# One-module surge protector for DC lines

**Who and why**
- Panel builders wire it beside sensitive equipment on DC and photovoltaic lines, as the last (type 3) stage of protection.
- It clips on a DIN rail, carries no load current and is replaced whole. Nobody may open it without visible damage.

**Electrical needs**
- Lines up to 350 V DC; the installation has 16 A fuses and faults up to 6 kA.
- Surges (8/20 µs) of 2 kA, and 5 kA at most, between poles or to earth.
- At most 1.4 kV left for the equipment.
- No lasting current to earth at working voltage.
- Worn-out protection disconnects itself while the load stays powered.
- The front shows whether protection is present, with no extra supply.
- Standing loss at most 0.3 W.
- At least 3 mm between plus and minus, through air and along surfaces.

**Fit**
- Rail EN 60715, 35 x 7.5 mm, lips 1 mm thick.
- Width at most 18 mm (one module); the front passes a 46 mm high cover window.
- At most 100 mm high, 70 mm deep and 80 g.

**Wiring and handling**
- Solid or stranded wires to 2.5 mm², gauges A3 and B3 of IEC 60947-1, entering at the ends.
- Screws turned from the front: blade 0.6 x 3.5 mm, 0.4 N·m, with up to 50 N of push.
- Stays on the rail when the wires at either end are pulled forwards with 50 N.
- Comes off with a flat screwdriver up to 1 x 5 mm, worked from the front, with at most 30 N on the release.

**Environment**
- Closed cabinets, -25 to +70 °C, modules side by side.
- IP20: a test finger touches nothing live.

**Volume**
- 30,000 a year.

# The design

## What 350 V DC asks inside one module

Three needs pull against each other: 5 kA parts, safe disconnection on DC, and 18 mm of width. With 1.2 mm side walls, 15.6 mm is left inside.

The mechanical cases are these:
- **Clamping:** 0.4 N·m on an M2.5 screw gives about 800 N (0.4 / (0.2 x 0.0025)).
- **Screwdriver:** 50 N of push on any screw.
- **Wire pull:** 50 N at the upper wires, 61 mm above the rail's lower edge, puts about 90 N on a catch 34 mm above that edge.

## Surge path

One varistor bridges the poles. Two more run from the poles to a midpoint, and a gas tube joins that to earth. The tube is a 470 V type; 20% low, it still holds off 376 V, so no lasting current reaches earth. A tube alone could keep its arc burning on 350 V DC. The varistor in series, rated 385 V DC, puts it out.

Each pole first passes a 115 °C thermal fuse. The load is not behind these fuses, so it stays powered. A green LED with a 680 kΩ resistor lies across the fused poles, so either fuse darkens it. It draws 350 / 680,000 = 0.51 mA and loses 0.18 W.

## Layout choices

| Choice | Taken | Rejected, and why |
|---|---|---|
| Board | Parallel to the front, pack behind it | Parallel to the side: pack 14.4 + board 1.6 + joints 1.0 = 17.0 mm, over the 15.6 available |
| Housing | Two halves, seam at mid-width | Deep box and side lid: the latch channel lies in the middle of the width, closed at both sides, an undercut for a one-way pull |
| Earth path | Varistor plus gas tube | Varistor alone: leaks to earth all the time |
| Wire clamp | Rising cage | Screw tip on the wire: cuts fine strands |
| Rail catch | Sliding latch, steel spring | Springy plastic leg: its grip relaxes at 70 °C |

## Getting a disc's heat into a fuse

The discs are at most 5.2 mm thick and the fuses 3.4. Each fuse lies between two disc faces: 5.2 + 3.4 + 5.2 = 13.8 mm, and 14.4 with a 0.3 mm shrink sleeve. That leaves 0.6 mm to each side wall.

Each earth-path disc is centred on its own fuse. The bridging disc straddles the inner ends of both, so it heats each over a smaller area. Fuse leads are 9 mm long behind the board, which gives room to clamp heat sinks while soldering.

Two 1.2 mm copper links on the front carry minus and midpoint across the fused poles. Their straight spans pass 5.9 mm above the joints.

## Three ways at 5 mm pitch

One terminal body serves both ends. At the lower end plus and minus take the outer ways and the middle one takes no wire. At the upper end all three ways are earth.

The screw's tip bears on a fixed brass tongue and draws a steel cage up, squeezing the wire beneath. The 800 N closes through metal, so plastic carries no lasting load. Cage travel is 2.8 mm, the full height of the wire opening.

A 50 N push bends the tongue at its root: 50 x 3.6 / (4 x 1.2² / 6) = 188 MPa, which half-hard brass stands: it yields at about 350. Ledges behind the board take the push at the outer ways.

Partitions between the ways run on as fins through slots in the board, so creepage cannot take the short way across.

## Gripping and leaving the rail

The 35.4 mm recess takes the 35 mm rail, and the hook's slot, at least 1.1 mm wide, its 1 mm lip. A fixed hook reaches 2.4 mm behind the lower lip. The latch slides 2.8 mm, and a wedge on its catch meets the upper lip 0.5 to 0.8 mm before the latch's own stop, depending on its play, where the catch still reaches at least 1.2 mm behind the lip. The spring (0.5 mm wire, 2.9 mm mean diameter, 12 coils) has a rate of 2.1 N/mm. It is squeezed 3.0 to 3.3 mm there and grips with 6 to 7 N, against a weight of 0.5 N. Fully raised it gives 11 N.

A ramp and funnel in the top lead the screwdriver under a steel pin's head. The pin is 1.2 mm thick; 30 N at the head's rim stresses it to about 240 MPa, too much for a plastic peg of that size.

## Pieces and processes at 30,000 a year

| Piece | No. | Material | Process, and what it asks |
|---|---|---|---|
| Shells | 1 + 1 | PC V0 | Injection moulded across the width; 0.5° draft, thick places cored |
| Front plate, shoulder plates | 1 + 2 | PC V0 | Die cut film, self-adhesive |
| Latch | 1 | Acetal | Moulded round the pull pin |
| Pull pin | 1 | 23MnB4 | Cold headed, grooves rolled, hardened |
| Latch spring | 1 | Spring steel | Coiled |
| Terminal body | 2 | PA6 V0 | Moulded; pockets open to the board, a slide for the wire mouths |
| Cage | 6 | Steel DC01 | Progressive die, tapped, case-hardened |
| Contact | 6 | Brass C260 | Progressive die, one bend, tinned |
| Terminal screw | 6 | 23MnB4 | Cold headed, thread rolled, hardened |
| Board | 1 | FR4, 70 µm copper | Etched, drilled, routed |
| Link | 2 | Copper | Bent wire, tinned |
| LED spacer | 1 | PA6 V0 | Cut from tube |

Bought: three 14 mm varistors, two thermal fuses, gas tube, LED, resistor and diode (these two are not drawn), sleeve and four 3 mm brass tubular rivets. Rivets cannot be undone without damage. They run inside bosses whose spigots overlap by 3 mm, which shrouds them from the live room.

## Order of assembly

1. Join cage, contact and screw; press three such sets into each terminal body from behind.
2. Reflow resistor and diode. Fit links, terminals, spacer and LED from the front; wave solder.
3. Fit varistors, gas tube and pasted fuses from the rear. Shrink the sleeve on, solder selectively with the fuse leads clamped, and test.
4. Lay board and latch in the left shell and squeeze the spring into its open pocket.
5. Close with the right shell, set the rivets, stick on the plates, test insulation.

## Check against the brief

| Target | Verdict |
|---|---|
| Width 18 mm | Met at nominal, with nothing spare; the moulds must be cut to the low side |
| Height 100, depth 70 mm | Met: 90 (91 with the latch raised), and 61.8 over the LED's dome |
| Cover window 46 mm | Met: 45 |
| Mass 80 g | Met: about 55 g |
| 2 kA and 5 kA surges | To be tested; varistors and fuses are specified for 6 kA, the tube for 10 |
| 1.4 kV left | To be tested; to earth, 900 V tube firing + 350 V standing = 1,250 V. Between poles, and to earth once the tube has fired, the varistor's own voltage at 5 kA governs: it must be read from the maker's curve, and a disc that clamps lower chosen if it passes 1.4 kV |
| No lasting earth current | Met: tube holds 376 V |
| Self-disconnection, 16 A and 6 kA | To be tested; it rests on a fuse that breaks 24 A at 400 V DC. A disc that fails as a dead short draws up to 6 kA; only the installation's 16 A fuses break that, and the load goes dark with them. Will the buyer accept this? |
| Status at the front | Missed on lower lines: the lamp lives from the line itself, has its full light at 350 V only and dims in proportion below that. Nor does it watch the gas tube. A 0.5 mA current regulator, shielded from surges, must replace the resistor; may the gas tube go unwatched? |
| Loss 0.3 W | Met: 0.18 W |
| 3 mm between poles | Met over the terminal's front: two steps of at least 3.2 mm; the board's copper, not drawn here, must keep 3 mm too |
| Wire gauges | To be tested; opening 2.85 x 2.8 mm, and the cage has some side play: about 0.1 mm aside leaves 2.75 for A3's 2.8, so the pocket must guide it closer or its edges need a lead-in |
| 0.4 N·m | To be tested; the cage floor sees about 830 MPa under a spread load and 1,250 under one wire at its middle. Plain DC01 breaks at 410 or less, so the hardened case must be worked out to carry this, or the floor thickened |
| 50 N push | Met in the tongue; to be tested at the middle ways, which have no ledge behind them |
| 50 N wire pull | To be tested, once the latch's wedge is changed (below) |
| Release 30 N | To be tested; the spring asks 11 N, friction comes on top. A 1 x 5 mm blade fits: 1.5 mm under the pin's head, throat 5.2 mm wide |
| -25 to +70 °C | To be tested; fuses estimated some 12 K above ambient |
| IP20 | Missed once a screw forced past open has broken its lip; the screws need a steel stop. While the lips are whole, screw heads lie at least 0.9 mm down and a fingertip sinks 0.4; at the wire mouths 1.4 and under 1.0 |
| No opening without damage | Met: riveted |

Weak spots:
- The wedge's slope is too steep to lock by friction. A hard pull can lift the latch until the lip rests on a flat only 0.6 mm long. The wire pull's 90 N already pushes it up with 45 N, less friction, against 11 N of spring at most. This stays open: the slope must be made shallower or the flat longer.
- The nose face stands 55 mm from the rail, so it sits back from neighbours that reach 60; the brief sets no figure for this.

## Live screw heads and a fading lamp

A screw forced far past open can break the 0.9 mm lip that keeps it captive, and at the lower end its live head then comes within a finger's reach. At full opening the cage itself must stop the screw, steel on steel, so that the lip never takes more than the light push that lowers the cage; this has to be tested with well over 0.4 N·m.

The shape of that stop is still to be worked out. At full opening the screw's tip lies flush with the underside of the cage's roof, so nothing on it can catch there. Spreading the last turn of thread, once the screw is in, asks for a roof 0.45 mm higher, and the closed cage has only 0.26 mm left under the screw's head. Cage, screw and terminal body must find the rest without taking it from the 2.8 mm wire opening.

The lamp's regulator must stay below 0.3 / 350 = 0.86 mA over its whole spread, outlast the 1.4 kV that a surge may leave, and find room on the board with its shield.

Neither this stop nor the lamp's regulator is in the model below yet. Both hold up release, and so do the latch's wedge, the cage and the buyer's two answers.

design.py (build123d, millimetres) builds the pieces and their assembly, and ends with product, the parts list, where each made piece names the folder of its shop programs. Its other words: bodies: what moves as one, the first standing still; joins: how the copies of a body hold; joints: a tree, each at 0 in the pose drawn; stops: copies that meet at the end of a range; couples: gears, screws, belts and cables; springs: their two ends; order: each copy with the way it comes from, and how far; show: about six seconds of the product at work; stands: false if it is held, hung or bolted down; mounted: what a wall, door or bench holds; set: formed after fitting; yearly: how many are made in a year; spec: the ratings, loads, sizes and flows of such a product; tools: tool points with their payload.

FILE: design.py
"""Type 3 surge protector, one module wide, for 350 V DC on a 35 mm rail."""
from build123d import *


# Housing: x = 0 is the seam, y = 0 the shoulders' face
WIDTH, HEIGHT, BACK = 18, 90, 49.5
SIDE, MID = WIDTH / 2, HEIGHT / 2
WALL, SIDE_WALL, END_WALL, DRAFT, EDGE_R = 1.3, 1.2, 1.5, 0.5, 0.5
INSIDE = SIDE - SIDE_WALL
NOSE_Y, NOSE_H = -11, 45
NOSE_LOW, NOSE_TOP = MID - NOSE_H / 2, MID + NOSE_H / 2
WINDOW_Y, WINDOW_H = 9.7, 9.4
PLATE_W, PLATE_H, PLATE_T, PLATE_R, PLATE_HOLE = 16, 42.6, 0.25, 0.5, 5.1
PLATE_SEAT, STRIP_W, STRIP_H, STRIP_Z = 0.3, 15.3, 12.9, (WINDOW_H + NOSE_LOW) / 2
FOOT_BACK, HEEL_Y, HEEL_Z = 49, 46.5, 11
RAMP_Y, FUNNEL_Y, THROAT_Y, THROAT_Z = 34, 41.7, 46.2, 85.8
CORING_BACK, CORING_TOP, CORING_DEPTH = BACK - WALL, HEIGHT - END_WALL, 4.2
LOW_CORING = [(44, 64.8), (CORING_BACK, 65.8), (CORING_BACK, 68.5), (44, 68.5)]
CORING_Y, CORING_Z, FLAG_Y, FLAG_Z, SHALLOW = 45.4, 80, 43.6, 86.3, 2.5
BOARD_Y, BOARD_T, BOARD_W, BOARD_L, BOARD_PLAY = 11.8, 1.6, 15.3, 86.5, 0.2
GUIDES, GUIDE_T, GUIDE_W, GUIDE_H, LEDGE_L, LEDGE_H = (13, 34, 62, 77), 1.3, 2.6, 2.8, 6.5, 4.5

# Foot for the top-hat rail EN 60715, 35 x 7.5
FLOOR, RECESS, LIP_SLOT, SLOT_ROOT, HOOK_REACH = 44, 35.4, 1.3, 1.1, 2.4
RAIL_LOW, RAIL_TOP, CATCH_Y = MID - RECESS / 2, MID + RECESS / 2, FLOOR + LIP_SLOT
HUMP, HUMP_L = 1.5, 20

# Tubular rivets, DIN 7340 form B
RIVETS = [(y, MID + way * dz) for y, dz in ((3.1, 30), (40, 20)) for way in (1, -1)]
RIVET_D, RIVET_WALL, FLANGE_D = 3, 0.3, 4.3
RIVET_HOLE, SEAT_D, SEAT_DEPTH = 3.3, 4.9, 0.6
BOSS_D, TIE_W, SPIGOT_L, SPIGOT_TAPER, SOCKET_WALL, SOCKET_END = 6, 4, 3, 5, 1.1, 1.7

# Rail latch, its pull pin and its spring
PLAY, STROKE, CATCH_REACH = 0.15, 2.8, 2.4
LATCH_Y, LATCH_BACK, LATCH_TOP, STEM_W = 47.8, 49.3, 85.4, 4.9
LATCH_TIP, LATCH_W, CHANNEL_W, CHANNEL_TOP = RAIL_TOP - CATCH_REACH, 7, 2.2, 79
LAND, LEAD_IN, WEDGE = 0.6, 3, 0.9
WING_W, WING_LOW, WING_TOP, LUG_T = 10.2, 65.5, 76, 2
PIN_D, PIN_L, PIN_NECK, PIN_HEAD_D, PIN_HEAD_H, PIN_HEAD_R = 1.2, 6, 1.5, 2.4, 1.3, 1
PIN_PLACE = Location((0, LATCH_Y, LATCH_TOP + PIN_NECK))
GROOVE_D, GROOVE_L, GROOVES = 1, 0.5, (-5.5, -4.5, -3.5)
SPRING_D, SPRING_WIRE, SPRING_COILS, SPRING_FREE = 3.4, 0.5, 12, 15.5
SPRING_LOW, SPRING_TOP, SPRING_Y = 72, 85, CATCH_Y - PLAY - SPRING_D / 2
SPRING_FRONT = SPRING_Y - SPRING_D / 2 - PLAY

# Terminal, 2.5 mm2: z = 0 is the board's face, the wires come from +y
PITCH, SCREW_INSET = 5, 5.1
WAYS = (-PITCH, 0, PITCH)
BODY_W, BODY_H, BODY_FRONT, SLOPE_Y, CROWN = 15.5, 13.2, 3.4, -4.1, 2.5
BODY_REAR = -4.9  # a step that the shells' front wall traps
FRONT_EAVE, REAR_EAVE = 9, BOARD_Y - END_WALL - 0.15
EYE_D, LIP_H = 3.6, 0.9  # for a blade ISO 2380, 0.6 x 3.5
WIRE_W, WIRE_Z, TRAVEL = 2.85, 2.2, 2.8  # for the gauges A3 and B3 of IEC 60947-1
CAGE_T, CAGE_R, CAGE_L, HEM_W, LAP_GAP = 0.6, 0.3, 3.8, 2.2, 0.02
POCKET_W, POCKET_L, BORE_D, FIN_L, FIN_SLOT_W, FIN_SLOT_L = 4.35, 4.1, 4.2, 2.8, 1, 9.5
CONTACT_T, CONTACT_R, TONGUE_W, TONGUE_L = 1.2, 1, 2.5, 4
LEG_Y = -(TONGUE_L + CONTACT_T) / 2 - CONTACT_R
LEG_W, LEG_LOW, LEG_H, FOOT_W, TAIL_W, TAIL_L = 4, 1.2, 3, 2.4, 1, 3.2
BARB, BARB_Z = 0.15, 2
TONGUE_Z, CAGE_Z = WIRE_Z + TRAVEL, WIRE_Z - CAGE_T
TONGUE_TOP = TONGUE_Z + CONTACT_T
LEAVES = [TONGUE_TOP + CAGE_T / 2 + n * (CAGE_T + LAP_GAP) for n in range(3)]
CAGE_X, FLOOR_Z, CAGE_TOP = (WIRE_W + CAGE_T) / 2, WIRE_Z - CAGE_T / 2, LEAVES[2] + CAGE_T / 2
CAGE_FOLD = [(HEM_W / 2, LEAVES[0]), (-CAGE_X, LEAVES[0]), (-CAGE_X, FLOOR_Z), (CAGE_X, FLOOR_Z), (CAGE_X, LEAVES[1]), (-CAGE_L / 2, LEAVES[1])]
LEG_SIDE = [(TAIL_W / 2 - 0.2, -TAIL_L), (TAIL_W / 2, 0.5 - TAIL_L), (TAIL_W / 2, 0), (FOOT_W / 2, 0), (LEG_W / 2, LEG_LOW),
            (LEG_W / 2, BARB_Z), (LEG_W / 2 + BARB, BARB_Z), (LEG_W / 2, LEG_H)]
LEG_OUTLINE = LEG_SIDE + [(-x, z) for x, z in reversed(LEG_SIDE)]
MOUTH_W, MOUTH_TOP = 4.1, 8.1
# The mouth's sections (y, width, sill, top); it is stepped, so that a wire slides down the rest
FUNNEL = [(BODY_FRONT, MOUTH_W, 2, MOUTH_TOP), (3.15, 4, 2.05, 7.9), (3.05, 3.9, 2.1, 6.2),
          (2.25, WIRE_W, WIRE_Z, TONGUE_Z)]  # the throat hides the ends of cage and tongue
THREAD, THREAD_PITCH, SCREW_L, RUN_OUT = 2.5, 0.45, 4.9, 0.45
HEAD_D, HEAD_H, HEAD_R, SLOT_W, SLOT_DEPTH = 4, 1.1, 0.1, 0.7, 0.6
SLOT_ANGLES = (-45, 75, 25, -60, -40, -20)

# Parts on the board, placed by (x, height); discs and fuses have their largest sizes
LEAD_D, LEAD_L, LEAD_HOLE, TAIL_HOLE = 0.8, 2.6, 1, 1.8
DISC_D, DISC_T, DISC_PITCH, RIM_R, PACK_LIFT, PACK_Z = 16.5, 5.2, 17, 1, 14, 34
FUSE_W, FUSE_H, FUSE_T, FUSE_LEAD_D, FUSE_HOLE = 14, 10, 3.4, 1, 1.2
DISC_X, LANE = (FUSE_T + DISC_T) / 2, 6
DISC_LEADS = [(LANE - DISC_X, -3.75), (LANE - DISC_X, 3.75)]  # kinked into line
FUSE_LEADS = [(0, -5), (0, 5)]
# Each fuse lies between two faces: the pole-to-pole disc on its right, its own earth-path disc on its left
FUSES = [Pos(0, PACK_Z + way * DISC_PITCH / 2) for way in (-1, 1)]
DISCS = [Pos(DISC_X, PACK_Z), *[place * Location((-DISC_X, 0), 180) for place in FUSES]]
SLEEVE_T, SLEEVE_L = 0.3, 12
LINK_D, LINK_PITCH, LINK_LIFT, LINK_R, LINK_HOLE = 1.2, 30, 7.5, 4, 1.5
LINKS = [Location((4, PACK_Z), 7), Pos(-LANE, PACK_Z)]
TUBE_D, TUBE_L, TUBE_PITCH, TUBE_LIFT, TUBE_PLACE = 8, 6, 12, 5, Pos(0, 69)
LED_Z, LED_D = 55.5, 5
LED_PITCH, LED_HOLE, SPACER_L, SPACER_WALL = 2.54, 0.9, 15.5, 0.8
LINK_LEADS, TUBE_LEADS, LED_LEADS = ([(0, -pitch / 2), (0, pitch / 2)] for pitch in (LINK_PITCH, TUBE_PITCH, LED_PITCH))
TAILS = [(x, 0) for x in WAYS]
TAIL_ROWS = [Pos(0, SCREW_INSET - LEG_Y), Pos(0, HEIGHT - SCREW_INSET + LEG_Y)]

STANDING = (Align.CENTER, Align.CENTER, Align.MIN)


def rect(u0, u1, v0, v1):
    """A rectangle between two pairs of limits."""
    return Face(Wire.make_polygon([(u0, v0), (u1, v0), (u1, v1), (u0, v1)]))


def shell_outside():
    """The right half, solid, with the hollows that open to its side face."""
    with BuildPart() as half:
        with BuildSketch(Plane.YZ) as profile:
            with BuildLine():
                hump_low, hump_top = (FLOOR, MID - HUMP_L / 2), (FLOOR, MID + HUMP_L / 2)
                shoulders = [(0, HEIGHT), (0, 0)]
                nose = [(NOSE_Y, NOSE_TOP), (NOSE_Y, NOSE_LOW)]
                tower = [(BACK, RAIL_TOP + 2), (BACK, HEIGHT)]
                heel = [(HEEL_Y, 0), (FOOT_BACK, HEEL_Z)]
                hook = [(FOOT_BACK, RAIL_LOW + HOOK_REACH), (CATCH_Y, RAIL_LOW + HOOK_REACH)]
                Polyline(hump_top, (FLOOR, RAIL_TOP), (CATCH_Y, RAIL_TOP), *tower, shoulders[0], (0, NOSE_TOP), *nose,
                         (0, NOSE_LOW), shoulders[1], *heel, *hook, (FLOOR + SLOT_ROOT, RAIL_LOW), (FLOOR, RAIL_LOW), hump_low)
                ThreePointArc(hump_low, (FLOOR + HUMP, MID), hump_top)
            make_face()
            for corners, radius in ((shoulders + hook[:1], 2), (tower, 1.2), (nose + hook[1:] + heel[:1], 0.7), (heel[1:], 30)):
                fillet([profile.vertices().sort_by_distance((*c, 0))[0] for c in corners], radius)
        extrude(amount=SIDE, taper=DRAFT)
        fillet(half.faces().sort_by(Axis.X)[-1].edges(), EDGE_R)
        face = Plane.YZ.offset(SIDE)
        with BuildSketch(face):  # rivet seats
            with Locations(*RIVETS):
                Circle(SEAT_D / 2)
        extrude(amount=-SEAT_DEPTH, mode=Mode.SUBTRACT)
        with BuildSketch(face):  # corings beside the latch
            add(rect(CORING_Y, CORING_BACK, CORING_Z, CORING_TOP))
        extrude(amount=-CORING_DEPTH, taper=DRAFT, mode=Mode.SUBTRACT)
        with BuildSketch(face):
            Polygon(*LOW_CORING, align=None)
            add(rect(FLAG_Y, CORING_Y + 1, FLAG_Z, CORING_TOP))
        extrude(amount=-SHALLOW, taper=DRAFT, mode=Mode.SUBTRACT)
    return half.part


def shell_room():
    """The electrical room of one half, round its bosses and board guides."""
    low, top, rear, nose = END_WALL, HEIGHT - END_WALL, FLOOR - WALL, NOSE_Y + END_WALL
    behind, screen = BOARD_Y + BOARD_T + BOARD_PLAY, SPRING_FRONT - WALL
    with BuildPart() as room:
        with BuildSketch(Plane.YZ) as profile:
            Polygon((END_WALL, low), (HEEL_Y - 1, low), (FOOT_BACK - WALL, HEEL_Z), (FOOT_BACK - WALL, RAIL_LOW + 0.7),
                    (CATCH_Y + SIDE_WALL, RAIL_LOW + 0.7), (CATCH_Y + 0.7, RAIL_LOW - END_WALL), (rear, RAIL_LOW - END_WALL),
                    (rear, WING_LOW), (screen, WING_LOW), (screen, SPRING_TOP + WALL), (RAMP_Y, top), (END_WALL, top),
                    (END_WALL, NOSE_TOP - WALL), (nose, NOSE_TOP - WALL), (nose, NOSE_LOW + WALL), (END_WALL, NOSE_LOW + WALL), align=None)
            fillet(profile.vertices(), EDGE_R)
            with BuildLine():  # the wall follows the hump
                arc = ThreePointArc((rear, MID - HUMP_L / 2), (rear + HUMP, MID), (rear, MID + HUMP_L / 2))
                Line(arc @ 1, arc @ 0)
            make_face()
            for y, z in RIVETS:  # bosses, tied to the nearest wall
                with Locations((y, z)):
                    Circle(BOSS_D / 2, mode=Mode.SUBTRACT)
                add(rect(*((0, y) if y < BOARD_Y else (y, rear)), z - TIE_W / 2, z + TIE_W / 2), mode=Mode.SUBTRACT)
        extrude(amount=INSIDE, taper=DRAFT)
        with BuildSketch(*[Plane((INSIDE, BOARD_Y + BOARD_T / 2, z)) for z in GUIDES]):  # board guides, with lead-ins
            with Locations((0, BOARD_T / 2 + BOARD_PLAY)):
                Polygon((0, 0), (0, GUIDE_W), (-GUIDE_H, GUIDE_W), (-GUIDE_H, GUIDE_W / 2), (-GUIDE_H / 2, 0), align=None)
            mirror(about=Plane.XZ)
        extrude(amount=GUIDE_T / 2, both=True, mode=Mode.SUBTRACT)
        with BuildSketch(Plane.YZ.offset(INSIDE)):  # ledges take the screwdriver's push
            with Locations((behind + WALL / 2, 0), (behind + WALL / 2, HEIGHT)):
                Rectangle(WALL, 2 * LEDGE_L)
        extrude(amount=-LEDGE_H, taper=DRAFT, mode=Mode.SUBTRACT)
    return room.part


def scoop():
    """Ramp and funnel that lead a screwdriver under the pull pin's head."""
    with BuildPart() as cut:
        with BuildSketch(Plane.YZ):
            start = (2 * RAMP_Y - THROAT_Y, 2 * HEIGHT - THROAT_Z)
            Polygon(start, (THROAT_Y, THROAT_Z), (BACK, THROAT_Z), (BACK, start[1]), align=None)
        extrude(amount=SIDE, taper=DRAFT)
        with BuildSketch(Plane.XY.offset(CORING_Z)):
            with BuildLine():
                mouth, throat = (SIDE - WALL, FUNNEL_Y), (STEM_W / 2 + PLAY, THROAT_Y)
                Polyline(throat, (0, THROAT_Y), (0, RAMP_Y - 1), (mouth[0], RAMP_Y - 1), mouth)
                RadiusArc(mouth, throat, 12)
            make_face()
        extrude(amount=12, mode=Mode.INTERSECT)
    return cut.part


def shell_pockets():
    """The recesses that open to the seam and to the outside."""
    guide, stop, head, out = CATCH_Y - PLAY, WING_TOP + STROKE + 0.05, STEM_W / 2 + PLAY, 4
    pockets = [  # outline, depth from the seam
        (rect(-out, WINDOW_Y, -out, WINDOW_H) + rect(-out, PLATE_SEAT, 0, NOSE_LOW), INSIDE),  # terminals and shoulder plates
        (rect(-out, WINDOW_Y, HEIGHT - WINDOW_H, HEIGHT + out) + rect(-out, PLATE_SEAT, NOSE_TOP, HEIGHT), INSIDE),
        (rect(NOSE_Y - out, NOSE_Y + PLATE_SEAT, MID - PLATE_H / 2 - PLAY, MID + PLATE_H / 2 + PLAY), PLATE_W / 2 + PLAY),
        (rect(guide - 2 * PLAY, BACK + out, WING_TOP, HEIGHT + out), head),  # latch stem, free so that the wings bear
        (rect(guide, BACK + out, LATCH_TIP, stop) + rect(guide - WEDGE, BACK, LATCH_TIP, RAIL_TOP + STROKE + 0.3),
         LATCH_W / 2 + PLAY),  # catch and wedge
        (rect(guide, LATCH_Y + PLAY, WING_LOW - 0.05, stop), WING_W / 2 + PLAY),  # wings
        (rect(guide, LATCH_Y + PLAY, LOW_CORING[-1][1] + END_WALL, stop), INSIDE),  # coring
        (rect(SPRING_FRONT, CATCH_Y, SPRING_LOW - 2 * LUG_T, SPRING_TOP), SPRING_D / 2 + PLAY),  # spring and lug
        (rect(SPRING_FRONT, guide - WALL, SPRING_LOW - 2 * LUG_T, SPRING_TOP), INSIDE),  # coring
    ]
    with BuildPart() as cuts:
        for outline, depth in pockets:
            extrude(Plane.YZ * outline, amount=depth, taper=DRAFT)
    return cuts.part


def half_shell():
    with BuildPart() as half:
        add(shell_outside())
        add([shell_room(), shell_pockets(), scoop()], mode=Mode.SUBTRACT)
        with Locations((0, NOSE_Y, LED_Z)):
            Cylinder(LED_D / 2 + 0.2, 6, rotation=(90, 0, 0), mode=Mode.SUBTRACT)
        add(rivet_holes(), mode=Mode.SUBTRACT)
    return half.part


def rivet_holes():
    with BuildPart() as holes:
        with BuildSketch(Plane.YZ.offset(-SPIGOT_L)):
            with Locations(*RIVETS):
                Circle(RIVET_HOLE / 2)
        extrude(amount=SIDE + SPIGOT_L, taper=DRAFT)
    return holes.part


def half_bosses(grown, past, length, taper):
    """The side of each boss that faces the board."""
    with BuildPart() as halves:
        with BuildSketch(Plane.YZ):
            with Locations(*RIVETS):
                Circle(BOSS_D / 2 + grown)
            add(rect(RIVETS[0][0] - past, RIVETS[-1][0] + past, 0, HEIGHT), mode=Mode.INTERSECT)
        extrude(amount=length, taper=taper)
    return halves.part


def make_right_shell():
    with BuildPart() as shell:  # with cored sockets for the spigots
        add([half_shell(), half_bosses(PLAY + SOCKET_WALL, SOCKET_END, INSIDE, -DRAFT)])
        add([half_bosses(PLAY, PLAY, INSIDE - 1, DRAFT), rivet_holes()], mode=Mode.SUBTRACT)
    return shell.part


def make_left_shell():
    with BuildPart() as shell:  # tapered spigots locate the shells and shroud the rivets
        add([half_shell().mirror(Plane.YZ), half_bosses(0, 0, SPIGOT_L, SPIGOT_TAPER)])
        add(rivet_holes().mirror(Plane.YZ), mode=Mode.SUBTRACT)
    return shell.part


def make_front_plate():
    with BuildPart() as plate:
        with BuildSketch():
            RectangleRounded(PLATE_W, PLATE_H, PLATE_R)
            with Locations((0, LED_Z - MID)):
                Circle(PLATE_HOLE / 2, mode=Mode.SUBTRACT)
        extrude(amount=PLATE_T)
    return plate.part


def make_shoulder_plate():
    with BuildPart() as plate:
        with BuildSketch():
            RectangleRounded(STRIP_W, STRIP_H, PLATE_R)
        extrude(amount=PLATE_T)
    return plate.part


def make_rivet():
    grip, bore = SIDE - SEAT_DEPTH, RIVET_D / 2 - RIVET_WALL
    with BuildPart() as rivet:
        with BuildSketch(Plane.XZ) as section:
            add([rect(bore, RIVET_D / 2, 0, grip), rect(bore, FLANGE_D / 2, grip, grip + 0.5)])
            fillet(section.vertices().group_by(Axis.Y)[-1], 0.45)  # rolled rim
        revolve(axis=Axis.Z)
        mirror(about=Plane.XY)
    return rivet.part


def lead_in():
    """What lies under the catch's ramp."""
    with BuildPart() as wedge:
        with BuildSketch(Plane.YZ):
            Polygon((CATCH_Y + LAND, LATCH_TIP), (CATCH_Y + LAND, MID), (BACK, MID), (BACK, LATCH_TIP + LEAD_IN), align=None)
        extrude(amount=WIDTH, both=True)
    return wedge.part


def make_latch():
    outline = [rect(-STEM_W / 2, STEM_W / 2, WING_TOP, LATCH_TOP), rect(-LATCH_W / 2, LATCH_W / 2, LATCH_TIP, WING_TOP)]
    with BuildPart() as latch:
        with BuildSketch(Plane.XZ.offset(-LATCH_Y)):  # cored back
            add(outline)
            add(rect(-CHANNEL_W / 2, CHANNEL_W / 2, WING_LOW, CHANNEL_TOP), mode=Mode.SUBTRACT)
        extrude(amount=LATCH_Y - LATCH_BACK, taper=DRAFT)
        with BuildSketch(Plane.XZ.offset(-LATCH_Y)):  # stem
            add([*outline, rect(-WING_W / 2, WING_W / 2, WING_LOW, WING_TOP)])
        extrude(amount=LATCH_Y - CATCH_Y, taper=DRAFT)
        with BuildSketch(Plane.XZ.offset(-CATCH_Y)):  # lug under the spring
            add(rect(-SPRING_D / 2, SPRING_D / 2, SPRING_LOW - LUG_T, SPRING_LOW))
        extrude(amount=SPRING_D, taper=DRAFT)
        with BuildSketch(Plane.YZ):  # the spring drives this wedge behind the rail's lip before the wings stop
            Polygon((CATCH_Y, LATCH_TIP + LAND), (CATCH_Y, RAIL_TOP), (CATCH_Y - WEDGE, RAIL_TOP), align=None)
        extrude(amount=LATCH_W / 2 - PLAY, both=True)
        add([lead_in(), PIN_PLACE * make_pull_pin()], mode=Mode.SUBTRACT)
    return latch.part


def make_pull_pin():
    with BuildPart() as pin:
        with BuildSketch(Plane.XZ) as section:
            add([rect(0, PIN_D / 2, -PIN_L, 0), rect(0, PIN_HEAD_D / 2, 0, PIN_HEAD_H)])
            fillet(section.vertices().group_by(Axis.Y)[-1].sort_by(Axis.X)[-1], PIN_HEAD_R)
            add([rect(GROOVE_D / 2, PIN_D, z, z + GROOVE_L) for z in GROOVES], mode=Mode.SUBTRACT)  # anchors
        revolve(axis=Axis.Z)
    return pin.part


def tube(d, wall, length):
    with BuildPart() as piece:
        with BuildSketch():
            Circle(d / 2)
            Circle(d / 2 - wall, mode=Mode.SUBTRACT)
        extrude(amount=length)
    return piece.part


def make_latch_spring():
    return tube(SPRING_D, SPRING_WIRE, SPRING_TOP - SPRING_LOW)


def make_led_spacer():
    return tube(LED_D, SPACER_WALL, SPACER_L)


def terminal_pockets():
    """Rooms for cages, screw heads and contacts, open to the board."""
    height, hem = CAGE_TOP + TRAVEL + PLAY, CAGE_TOP - TONGUE_TOP
    with BuildPart() as pockets:
        with BuildSketch():  # tracks for the cages' hems
            with Locations((0, -CAGE_L / 2)), GridLocations(PITCH, 0, 3, 1):
                Rectangle(HEM_W + 3 * PLAY, hem + 3 * PLAY)
        extrude(amount=height, taper=DRAFT)
        fillet(pockets.edges().group_by(Axis.Z)[-1].group_by(Axis.Y)[0], hem / 2)
        with BuildSketch():
            with GridLocations(PITCH, 0, 3, 1):
                Rectangle(POCKET_W, POCKET_L)
        extrude(amount=height, taper=DRAFT)
        with BuildSketch():
            with Locations((0, LEG_Y - CONTACT_T / 2)), GridLocations(PITCH, 0, 3, 1):
                Rectangle(LEG_W + 0.1, -LEG_Y, align=(Align.CENTER, Align.MIN))
        extrude(amount=TONGUE_TOP + 0.1, taper=DRAFT)
        with GridLocations(PITCH, 0, 3, 1):
            Cylinder(BORE_D / 2, BODY_H - LIP_H, align=STANDING)
    return pockets.part


def terminal_mouths():
    """Funnels that lead the wires under the tongues."""
    with BuildPart() as mouths:
        for x in WAYS:
            for y, width, sill, top in FUNNEL:
                with BuildSketch(Plane.XZ.offset(-y)) as throat:
                    add(rect(x - width / 2, x + width / 2, sill, top))
            loft(ruled=True)
            extrude(throat.sketch, amount=1, dir=(0, -1, 0))
            with BuildSketch():  # slit in the sill
                add(rect(x - 0.6, x + 0.6, CAGE_L / 2, BODY_FRONT))
            extrude(amount=WIRE_Z)
    return mouths.part


def make_terminal_body():
    with BuildPart() as body:
        with BuildSketch():
            add(rect(-BODY_W / 2, BODY_W / 2, BODY_REAR, BODY_FRONT))
        extrude(amount=BODY_H, taper=DRAFT)
        with BuildSketch(Plane.YZ):  # slopes up to the crown
            Polygon((BODY_REAR, 0), (BODY_FRONT, 0), (BODY_FRONT, FRONT_EAVE), (CROWN, BODY_H), (-CROWN, BODY_H),
                    (SLOPE_Y, REAR_EAVE), (BODY_REAR, REAR_EAVE), align=None)
        extrude(amount=SIDE, both=True, mode=Mode.INTERSECT)
        add([terminal_pockets(), terminal_mouths()], mode=Mode.SUBTRACT)
        with BuildSketch():  # the partitions run on through slots in the board, for creepage
            with Locations((0, (BODY_FRONT + BODY_REAR) / 2)), GridLocations(PITCH, 0, 2, 1):
                Rectangle(PITCH - POCKET_W, BODY_FRONT - BODY_REAR)
        extrude(amount=-FIN_L, taper=DRAFT)
        with Locations((0, 0, BODY_H)):
            with GridLocations(PITCH, 0, 3, 1):
                Hole(EYE_D / 2, 2 * LIP_H)  # its lip keeps the screw captive and out of a finger's reach
                with Locations((0, SLOPE_Y)):
                    Box(0.8, 1.8, 2 * (BODY_H - REAR_EAVE), mode=Mode.SUBTRACT)  # notches in the rear slope
            with GridLocations(PITCH, 0, 2, 1):
                Box(0.5, 3.8, 1, mode=Mode.SUBTRACT)  # grooves between the ways
    return body.part


def make_cage():
    """Folded strip. The screw in its roof draws its floor, and the wire on it, up against the tongue."""
    y = -CAGE_L / 2
    with BuildPart() as cage:
        with BuildSketch(Plane.XZ):
            with BuildLine():
                FilletPolyline(*CAGE_FOLD, radius=CAGE_R + CAGE_T / 2)
            trace(line_width=CAGE_T)
        extrude(amount=CAGE_L / 2, both=True)
        with BuildSketch(Plane.YZ):  # the lowest leaf is hemmed round the second: it locks the lap and makes a third
            with BuildLine():
                CenterArc((y, LEAVES[1]), CAGE_T + LAP_GAP, 90, 180)
            trace(line_width=CAGE_T)
        extrude(amount=HEM_W / 2, both=True)
        with Locations((0, 0, LEAVES[2])):
            Box(CAGE_L, CAGE_L, CAGE_T)
        with Locations((0, 0, TONGUE_Z)):
            Cylinder(THREAD / 2, SCREW_L, align=STANDING, mode=Mode.SUBTRACT)
    return cage.part


def make_contact():
    """The bend keeps the leg's full width to bear the screwdriver's push, and the foot passes it to the board."""
    z = TONGUE_Z + CONTACT_T / 2
    with BuildPart() as contact:
        with BuildSketch(Plane.YZ):
            with BuildLine():
                FilletPolyline((TONGUE_L / 2, z), (LEG_Y, z), (LEG_Y, LEG_H), radius=CONTACT_R + CONTACT_T / 2)
            trace(line_width=CONTACT_T)
        extrude(amount=LEG_W / 2, both=True)
        with Locations((0, 0, z)), GridLocations(TONGUE_W + LEG_W, 0, 2, 1):  # the tongue narrows to pass the cage
            Box(LEG_W, TONGUE_L, 2 * CONTACT_T, mode=Mode.SUBTRACT)
        with BuildSketch(Plane.XZ.offset(-LEG_Y)):  # barbs, foot and solder tail
            Polygon(*LEG_OUTLINE, align=None)
        extrude(amount=CONTACT_T / 2, both=True)
    return contact.part


def make_terminal_screw():
    with BuildPart() as screw:
        with BuildSketch(Plane.XZ) as section:
            add([rect(0, THREAD / 2, -SCREW_L, 0), rect(0, HEAD_D / 2, 0, HEAD_H)])
            fillet(section.vertices().group_by(Axis.X)[-1], HEAD_R)
        revolve(axis=Axis.Z)
        with Locations((0, 0, HEAD_H)):
            Box(HEAD_D + 1, SLOT_W, 2 * SLOT_DEPTH, mode=Mode.SUBTRACT)
    return screw.part


def make_varistor():
    with BuildPart() as varistor:
        with Locations((0, 0, -PACK_LIFT)):
            Cylinder(DISC_D / 2, DISC_T, rotation=(0, 90, 0))
        fillet(varistor.edges().filter_by(GeomType.CIRCLE), RIM_R)
        with BuildSketch(Plane.XY.offset(LEAD_L)):
            with Locations(*DISC_LEADS):
                Circle(LEAD_D / 2)
        extrude(amount=-LEAD_L - PACK_LIFT)
    return varistor.part


def make_thermal_fuse():
    with BuildPart() as fuse:
        with BuildSketch(Plane.XY.offset(-PACK_LIFT)):
            RectangleRounded(FUSE_T, FUSE_W, RIM_R)
        extrude(amount=FUSE_H / 2, both=True)
        with BuildSketch(Plane.XY.offset(LEAD_L)):
            with Locations(*FUSE_LEADS):
                Circle(FUSE_LEAD_D / 2)
        extrude(amount=-LEAD_L - PACK_LIFT)
    return fuse.part


def make_sleeve():
    flat, rim, end = DISC_T / 2 - RIM_R, DISC_D / 2 - RIM_R, DISC_PITCH / 2
    corners = [(DISC_X + flat, rim), (FUSE_T / 2 - RIM_R, end + FUSE_W / 2 - RIM_R), (flat - DISC_X, end + rim), (-flat - DISC_X, end + rim)]
    with BuildPart() as sleeve:
        for grown, mode in ((RIM_R + SLEEVE_T, Mode.ADD), (RIM_R, Mode.SUBTRACT)):
            with BuildSketch():
                Polygon(*corners, *[(x, -y) for x, y in reversed(corners)], align=None)
                offset(amount=grown)
            extrude(amount=SLEEVE_L / 2, both=True, mode=mode)
    return sleeve.part


def hoop(d, pitch, lift, radius):
    """A wire with both ends bent into the board."""
    y = pitch / 2
    with BuildPart() as wire:
        with BuildLine(Plane.YZ):
            FilletPolyline((-y, LEAD_L), (-y, -lift), (y, -lift), (y, LEAD_L), radius=radius)
        with BuildSketch(Plane((0, -y, LEAD_L))):
            Circle(d / 2)
        sweep()
    return wire.part


def make_link():
    """One carries L- and one the midpoint across the fused poles, over 5.5 above their joints."""
    return hoop(LINK_D, LINK_PITCH, LINK_LIFT, LINK_R)


def make_gas_tube():
    with BuildPart() as arrester:
        add(hoop(LEAD_D, TUBE_PITCH, TUBE_LIFT, 1.2))
        with Locations((0, 0, -TUBE_LIFT)):
            Cylinder(TUBE_D / 2, TUBE_L, rotation=(90, 0, 0))
    return arrester.part


def make_led():
    with BuildPart() as led:
        Cylinder(2.9, 1, align=STANDING)
        Cylinder(LED_D / 2, 6.1, align=STANDING)
        with Locations((0, 0, 6.1)):
            Sphere(LED_D / 2)
        with BuildSketch():
            with Locations(*LED_LEADS):
                Rectangle(0.5, 0.5)
        extrude(amount=-SPACER_L - LEAD_L)
    return led.part


def make_board():
    holes = [  # places, pattern, drill
        (DISCS, DISC_LEADS, LEAD_HOLE),
        (FUSES, FUSE_LEADS, FUSE_HOLE),
        (LINKS, LINK_LEADS, LINK_HOLE),
        ([TUBE_PLACE], TUBE_LEADS, LEAD_HOLE),
        ([(0, LED_Z)], LED_LEADS, LED_HOLE),
        (TAIL_ROWS, TAILS, TAIL_HOLE),
    ]
    with BuildPart() as board:
        with BuildSketch():
            with Locations((0, MID)):
                Rectangle(BOARD_W, BOARD_L)
                with GridLocations(PITCH, BOARD_L, 2, 2):  # slots for the terminals' fins
                    SlotOverall(2 * FIN_SLOT_L, FIN_SLOT_W, rotation=90, mode=Mode.SUBTRACT)
            for places, pattern, drill in holes:
                with Locations(*places), Locations(*pattern):
                    Circle(drill / 2, mode=Mode.SUBTRACT)
        extrude(amount=BOARD_T)
    return board.part


if __name__ == "__main__":
    front = Location((0, BOARD_Y, 0), (90, 0, 0))
    rear = front * Pos(0, 0, -BOARD_T)
    terminals = [front * Pos(0, HEIGHT - SCREW_INSET), front * Pos(0, SCREW_INSET) * Rot(0, 0, 180)]
    ways = [place * Pos(x, 0) for place in terminals for x in WAYS]
    rivet, body, cage, contact, screw = make_rivet(), make_terminal_body(), make_cage(), make_contact(), make_terminal_screw()
    varistor, fuse, link = make_varistor(), make_thermal_fuse(), make_link()
    assembly = Compound(children=[
        Location() * make_left_shell(),  # Left shell-1
        Location() * make_right_shell(),  # Right shell-1
        Location((0, NOSE_Y + PLATE_T, MID), (90, 0, 0)) * make_front_plate(),  # Front plate-1
        *[Location((0, PLATE_T, z), (90, 0, 0)) * make_shoulder_plate() for z in (HEIGHT - STRIP_Z, STRIP_Z)],  # Shoulder plate
        *[Location((0, y, z), (0, 90, 0)) * rivet for y, z in RIVETS],  # Rivet
        Location() * make_latch(),  # Latch-1
        PIN_PLACE * make_pull_pin(),  # Pull pin-1
        Location((0, SPRING_Y, SPRING_LOW)) * make_latch_spring(),  # Latch spring-1
        rear * make_board(),  # Board-1
        *[place * body for place in terminals],  # Terminal body
        *[place * cage for place in ways],  # Cage
        *[place * contact for place in ways],  # Contact
        *[place * Location((0, 0, TONGUE_TOP + SCREW_L), a) * screw for place, a in zip(ways, SLOT_ANGLES)],  # Terminal screw
        *[rear * place * varistor for place in DISCS],  # Varistor
        *[rear * place * fuse for place in FUSES],  # Thermal fuse
        rear * Pos(0, PACK_Z, -PACK_LIFT) * make_sleeve(),  # Sleeve-1
        *[front * place * Rot(0, 180, 0) * link for place in LINKS],  # Link
        rear * TUBE_PLACE * make_gas_tube(),  # Gas tube-1
        front * Pos(0, LED_Z) * make_led_spacer(),  # LED spacer-1
        front * Pos(0, LED_Z, SPACER_L) * make_led(),  # LED-1
    ])

AXES = dict(enumerate([(x, 0, HEIGHT - SCREW_INSET) for x in WAYS] + [(-x, 0, SCREW_INSET) for x in WAYS], 1))
PLATES = ["Front plate-1", "Shoulder plate-1", "Shoulder plate-2"]
TURNS = TRAVEL / THREAD_PITCH * 360
FROM_FRONT, FROM_REAR, FROM_RIGHT = ({"from": way, "travel": 30} for way in ([0, -1, 0], [0, 1, 0], [1, 0, 0]))

product = {
    "name": "DIN rail type 3 surge protector, 350 V DC",
    "yearly": 30000,
    "pieces": {
        "Left shell": {"folder": "left_shell", "material": "PC V0", "finish": "#e2e2de plastic"},
        "Right shell": {"folder": "right_shell", "material": "PC V0", "finish": "#e2e2de plastic"},
        "Front plate": {"folder": "front_plate", "material": "PC V0", "finish": "#ececea plastic"},
        "Shoulder plate": {"folder": "shoulder_plate", "material": "PC V0", "finish": "#e2e2de plastic"},
        "Rivet": {"bought": "tubular rivet DIN 7340 B 3 x 0.3 x 19", "material": "brass C260", "finish": "brass", "grams": 0.45, "set": True},
        "Latch": {"folder": "latch", "material": "acetal (POM)", "finish": "#e8e8e4 plastic"},
        "Pull pin": {"folder": "pull_pin", "material": "bolt steel 23MnB4", "finish": "nickel"},
        "Latch spring": {"folder": "latch_spring", "material": "spring steel", "finish": "steel"},
        "Board": {"folder": "board", "material": "FR4", "finish": "green plastic"},
        "Terminal body": {"folder": "terminal_body", "material": "PA6 V0", "finish": "#7fbf62 plastic"},
        "Cage": {"folder": "cage", "material": "steel DC01", "finish": "zinc steel", "threads": [
            {"male": False, "d": THREAD, "pitch": THREAD_PITCH, "from": [0, 0, CAGE_TOP], "to": [0, 0, TONGUE_TOP]}]},
        "Contact": {"folder": "contact", "material": "brass C260", "finish": "tin"},
        "Terminal screw": {"folder": "terminal_screw", "material": "bolt steel 23MnB4", "finish": "nickel", "threads": [
            {"male": True, "d": THREAD, "pitch": THREAD_PITCH, "from": [0, 0, -RUN_OUT], "to": [0, 0, -SCREW_L]}]},
        "LED spacer": {"folder": "led_spacer", "material": "PA6 V0", "finish": "black plastic"},
        "Link": {"folder": "link", "material": "copper", "finish": "tin"},
        "Varistor": {"bought": "varistor 14 mm disc, 16.5 x 5.2 at most, in-line leads, 470 V at 1 mA, 385 V DC, 6 kA",
                     "material": "ceramic ZnO varistor", "finish": "blue plastic", "grams": 3},
        "Thermal fuse": {"bought": "thermal fuse 115 C, 16 A, breaks 24 A at 400 V DC, 6 kA surge",
                         "material": "ceramic", "finish": "white plastic", "grams": 1.2},
        "Sleeve": {"bought": "heat-shrink sleeve 30 x 12, shrinks at 80 C", "material": "polyolefin", "finish": "black plastic", "grams": 0.3},
        # It holds off the full 350 V to earth, and fires under the protection level of 1.4 kV
        "Gas tube": {"bought": "gas discharge tube 8 x 6, 470 V, fires under 900 V at 1 kV/us, 10 kA",
                     "material": "ceramic", "finish": "white plastic", "grams": 1.5},
        "LED": {"bought": "green 5 mm LED lamp, low-current 2 mA type, InGaN, 100 mcd at 1 mA, long leads", "material": "epoxy", "finish": "#14532d plastic", "grams": 0.3},
    },
    "bodies": {
        "housing": ["Left shell-1", "Right shell-1"],
        "latch": ["Latch-1", "Pull pin-1"],
        **{f"screw {n}": [f"Terminal screw-{n}"] for n in AXES},
        **{f"cage {n}": [f"Cage-{n}"] for n in AXES},
    },
    "joins": [
        *[[f"Rivet-{n}", f"{side} shell-1", "stake"] for n in (1, 2, 3, 4) for side in ("Left", "Right")],
        *[[plate, f"{side} shell-1", "glue"] for plate in PLATES for side in ("Left", "Right")],  # self-adhesive
        ["Latch-1", "Pull pin-1", "overmould"],
        *[[f"Contact-{n}", f"Terminal body-{(n + 2) // 3}", "press"] for n in AXES],  # the barbs are drawn into the body
        *[[f"Contact-{n}", "Board-1", "solder"] for n in AXES],
        *[[part, "Board-1", "solder"] for part in
          ("Varistor-1", "Varistor-2", "Varistor-3", "Thermal fuse-1", "Thermal fuse-2", "Gas tube-1", "LED-1", "Link-1", "Link-2")],
    ],
    "joints": [
        {"name": "latch", "type": "slide", "on": "housing", "moves": "latch", "at": [0, LATCH_Y, WING_LOW], "axis": [0, 0, 1], "range": [0, STROKE]},
        *[{"name": f"screw {n}", "type": "hinge", "on": "housing", "moves": f"screw {n}", "at": at, "axis": [0, 1, 0], "range": [0, TURNS]}
          for n, at in AXES.items()],
        *[{"name": f"cage {n}", "type": "slide", "on": "housing", "moves": f"cage {n}", "at": at, "axis": [0, -1, 0], "range": [0, TRAVEL]}
          for n, at in AXES.items()],
    ],
    "couples": [{"follows": f"cage {n}", "drive": f"screw {n}", "ratio": THREAD_PITCH / 360, "between": [f"Cage-{n}", f"Terminal screw-{n}"]} for n in AXES],
    "stops": [
        *[{"joint": "latch", "at": at, "between": ["Latch-1", "Left shell-1"]} for at in (0, STROKE)],
        *[{"joint": f"cage {n}", "at": at, "between": [f"Cage-{n}", f"Contact-{n}"]} for n in AXES for at in (0, TRAVEL)],
    ],
    "springs": [{"copy": "Latch spring-1", "from": ["latch", [0, SPRING_Y, SPRING_LOW]], "to": ["housing", [0, SPRING_Y, SPRING_TOP]]}],
    "order": [
        *[{"group": f"clamp {n}", "steps": [
            {"put": [f"Cage-{n}"]},
            {"put": [f"Contact-{n}"], "from": [0, 0, -1 if n <= 3 else 1], "travel": 10},
            {"put": [f"Terminal screw-{n}"], **FROM_FRONT}]} for n in AXES],
        *[{"group": f"terminal {k}", "steps": [
            {"put": [f"Terminal body-{k}"]},
            *[{"put": [f"@clamp {3 * k - i}"], **FROM_REAR} for i in range(3)]]} for k in (1, 2)],
        {"group": "board", "steps": [
            {"put": ["Board-1"]},
            {"put": ["Link-1", "Link-2"], **FROM_FRONT},
            {"put": ["@terminal 1"], **FROM_FRONT},
            {"put": ["@terminal 2"], **FROM_FRONT},
            {"put": ["LED spacer-1"], **FROM_FRONT},
            {"put": ["LED-1"], **FROM_FRONT},  # the front's parts are wave soldered, the rear's then selectively, the fuses' leads clamped
            {"put": ["Varistor-1", "Varistor-2", "Varistor-3", "Gas tube-1"], **FROM_REAR},
            {"put": ["Thermal fuse-1", "Thermal fuse-2"], **FROM_REAR},
            {"put": ["Sleeve-1"], **FROM_REAR}]},
        {"group": "latch", "steps": [{"put": ["Pull pin-1"]}, {"put": ["Latch-1"], "from": [0, 0, -1], "travel": 10}]},  # moulded round the pin
        {"put": ["Left shell-1"]},
        {"put": ["@board"], **FROM_RIGHT},
        {"put": ["@latch"], **FROM_RIGHT},
        {"put": ["Latch spring-1"], **FROM_RIGHT},  # squeezed into the open pocket, between the lug and its roof
        {"put": ["Right shell-1"], **FROM_RIGHT},
        {"put": [f"Rivet-{n}" for n in (1, 2, 3, 4)], **FROM_RIGHT},
        {"put": PLATES, **FROM_FRONT},
    ],
    "show": [
        {"move": {"latch": STROKE}, "seconds": 0.8},
        {"move": {"latch": 0}, "seconds": 0.4},
        {"move": {f"screw {n}": TURNS for n in (2, 4, 6)}, "seconds": 3},
        {"light": True, "seconds": 2},
    ],
    "stands": False,
    "mounted": ["Left shell-1", "Right shell-1"],  # on the rail, by their hook and the latch
    "spec": {
        "mates": [["Left shell-1", "DIN foot"]],
        "swap": {"pull": [0, -1, 0], "grip": "Right shell-1", "release": "latch", "live": False, "tools": True},
        "size": [WIDTH, None, HEIGHT], "volts": 350, "hz": 0, "watts_lost": 0.2, "ip": 20, "grams": 55,
        # It carries no load and diverts 2 kA, 5 kA at most; the installation's 16 A DC back-up fuse breaks a fault of up to 6 kA
        "amps": 16, "ka": 6,
        "loads": [{"joint": "screw 4", "newton_metres": 0.4}, {"joint": "latch", "newtons": 30},
                  {"on": "Contact-4", "newtons": 50, "way": [0, 1, 0], "at": [PITCH, BOARD_Y - TONGUE_TOP, SCREW_INSET]},  # the driver's push
                  {"on": "Latch-1", "newtons": 100, "way": [0, 1, 0], "at": [0, CATCH_Y, RAIL_TOP - CATCH_REACH / 2]}],  # a pull off the rail
    },
}
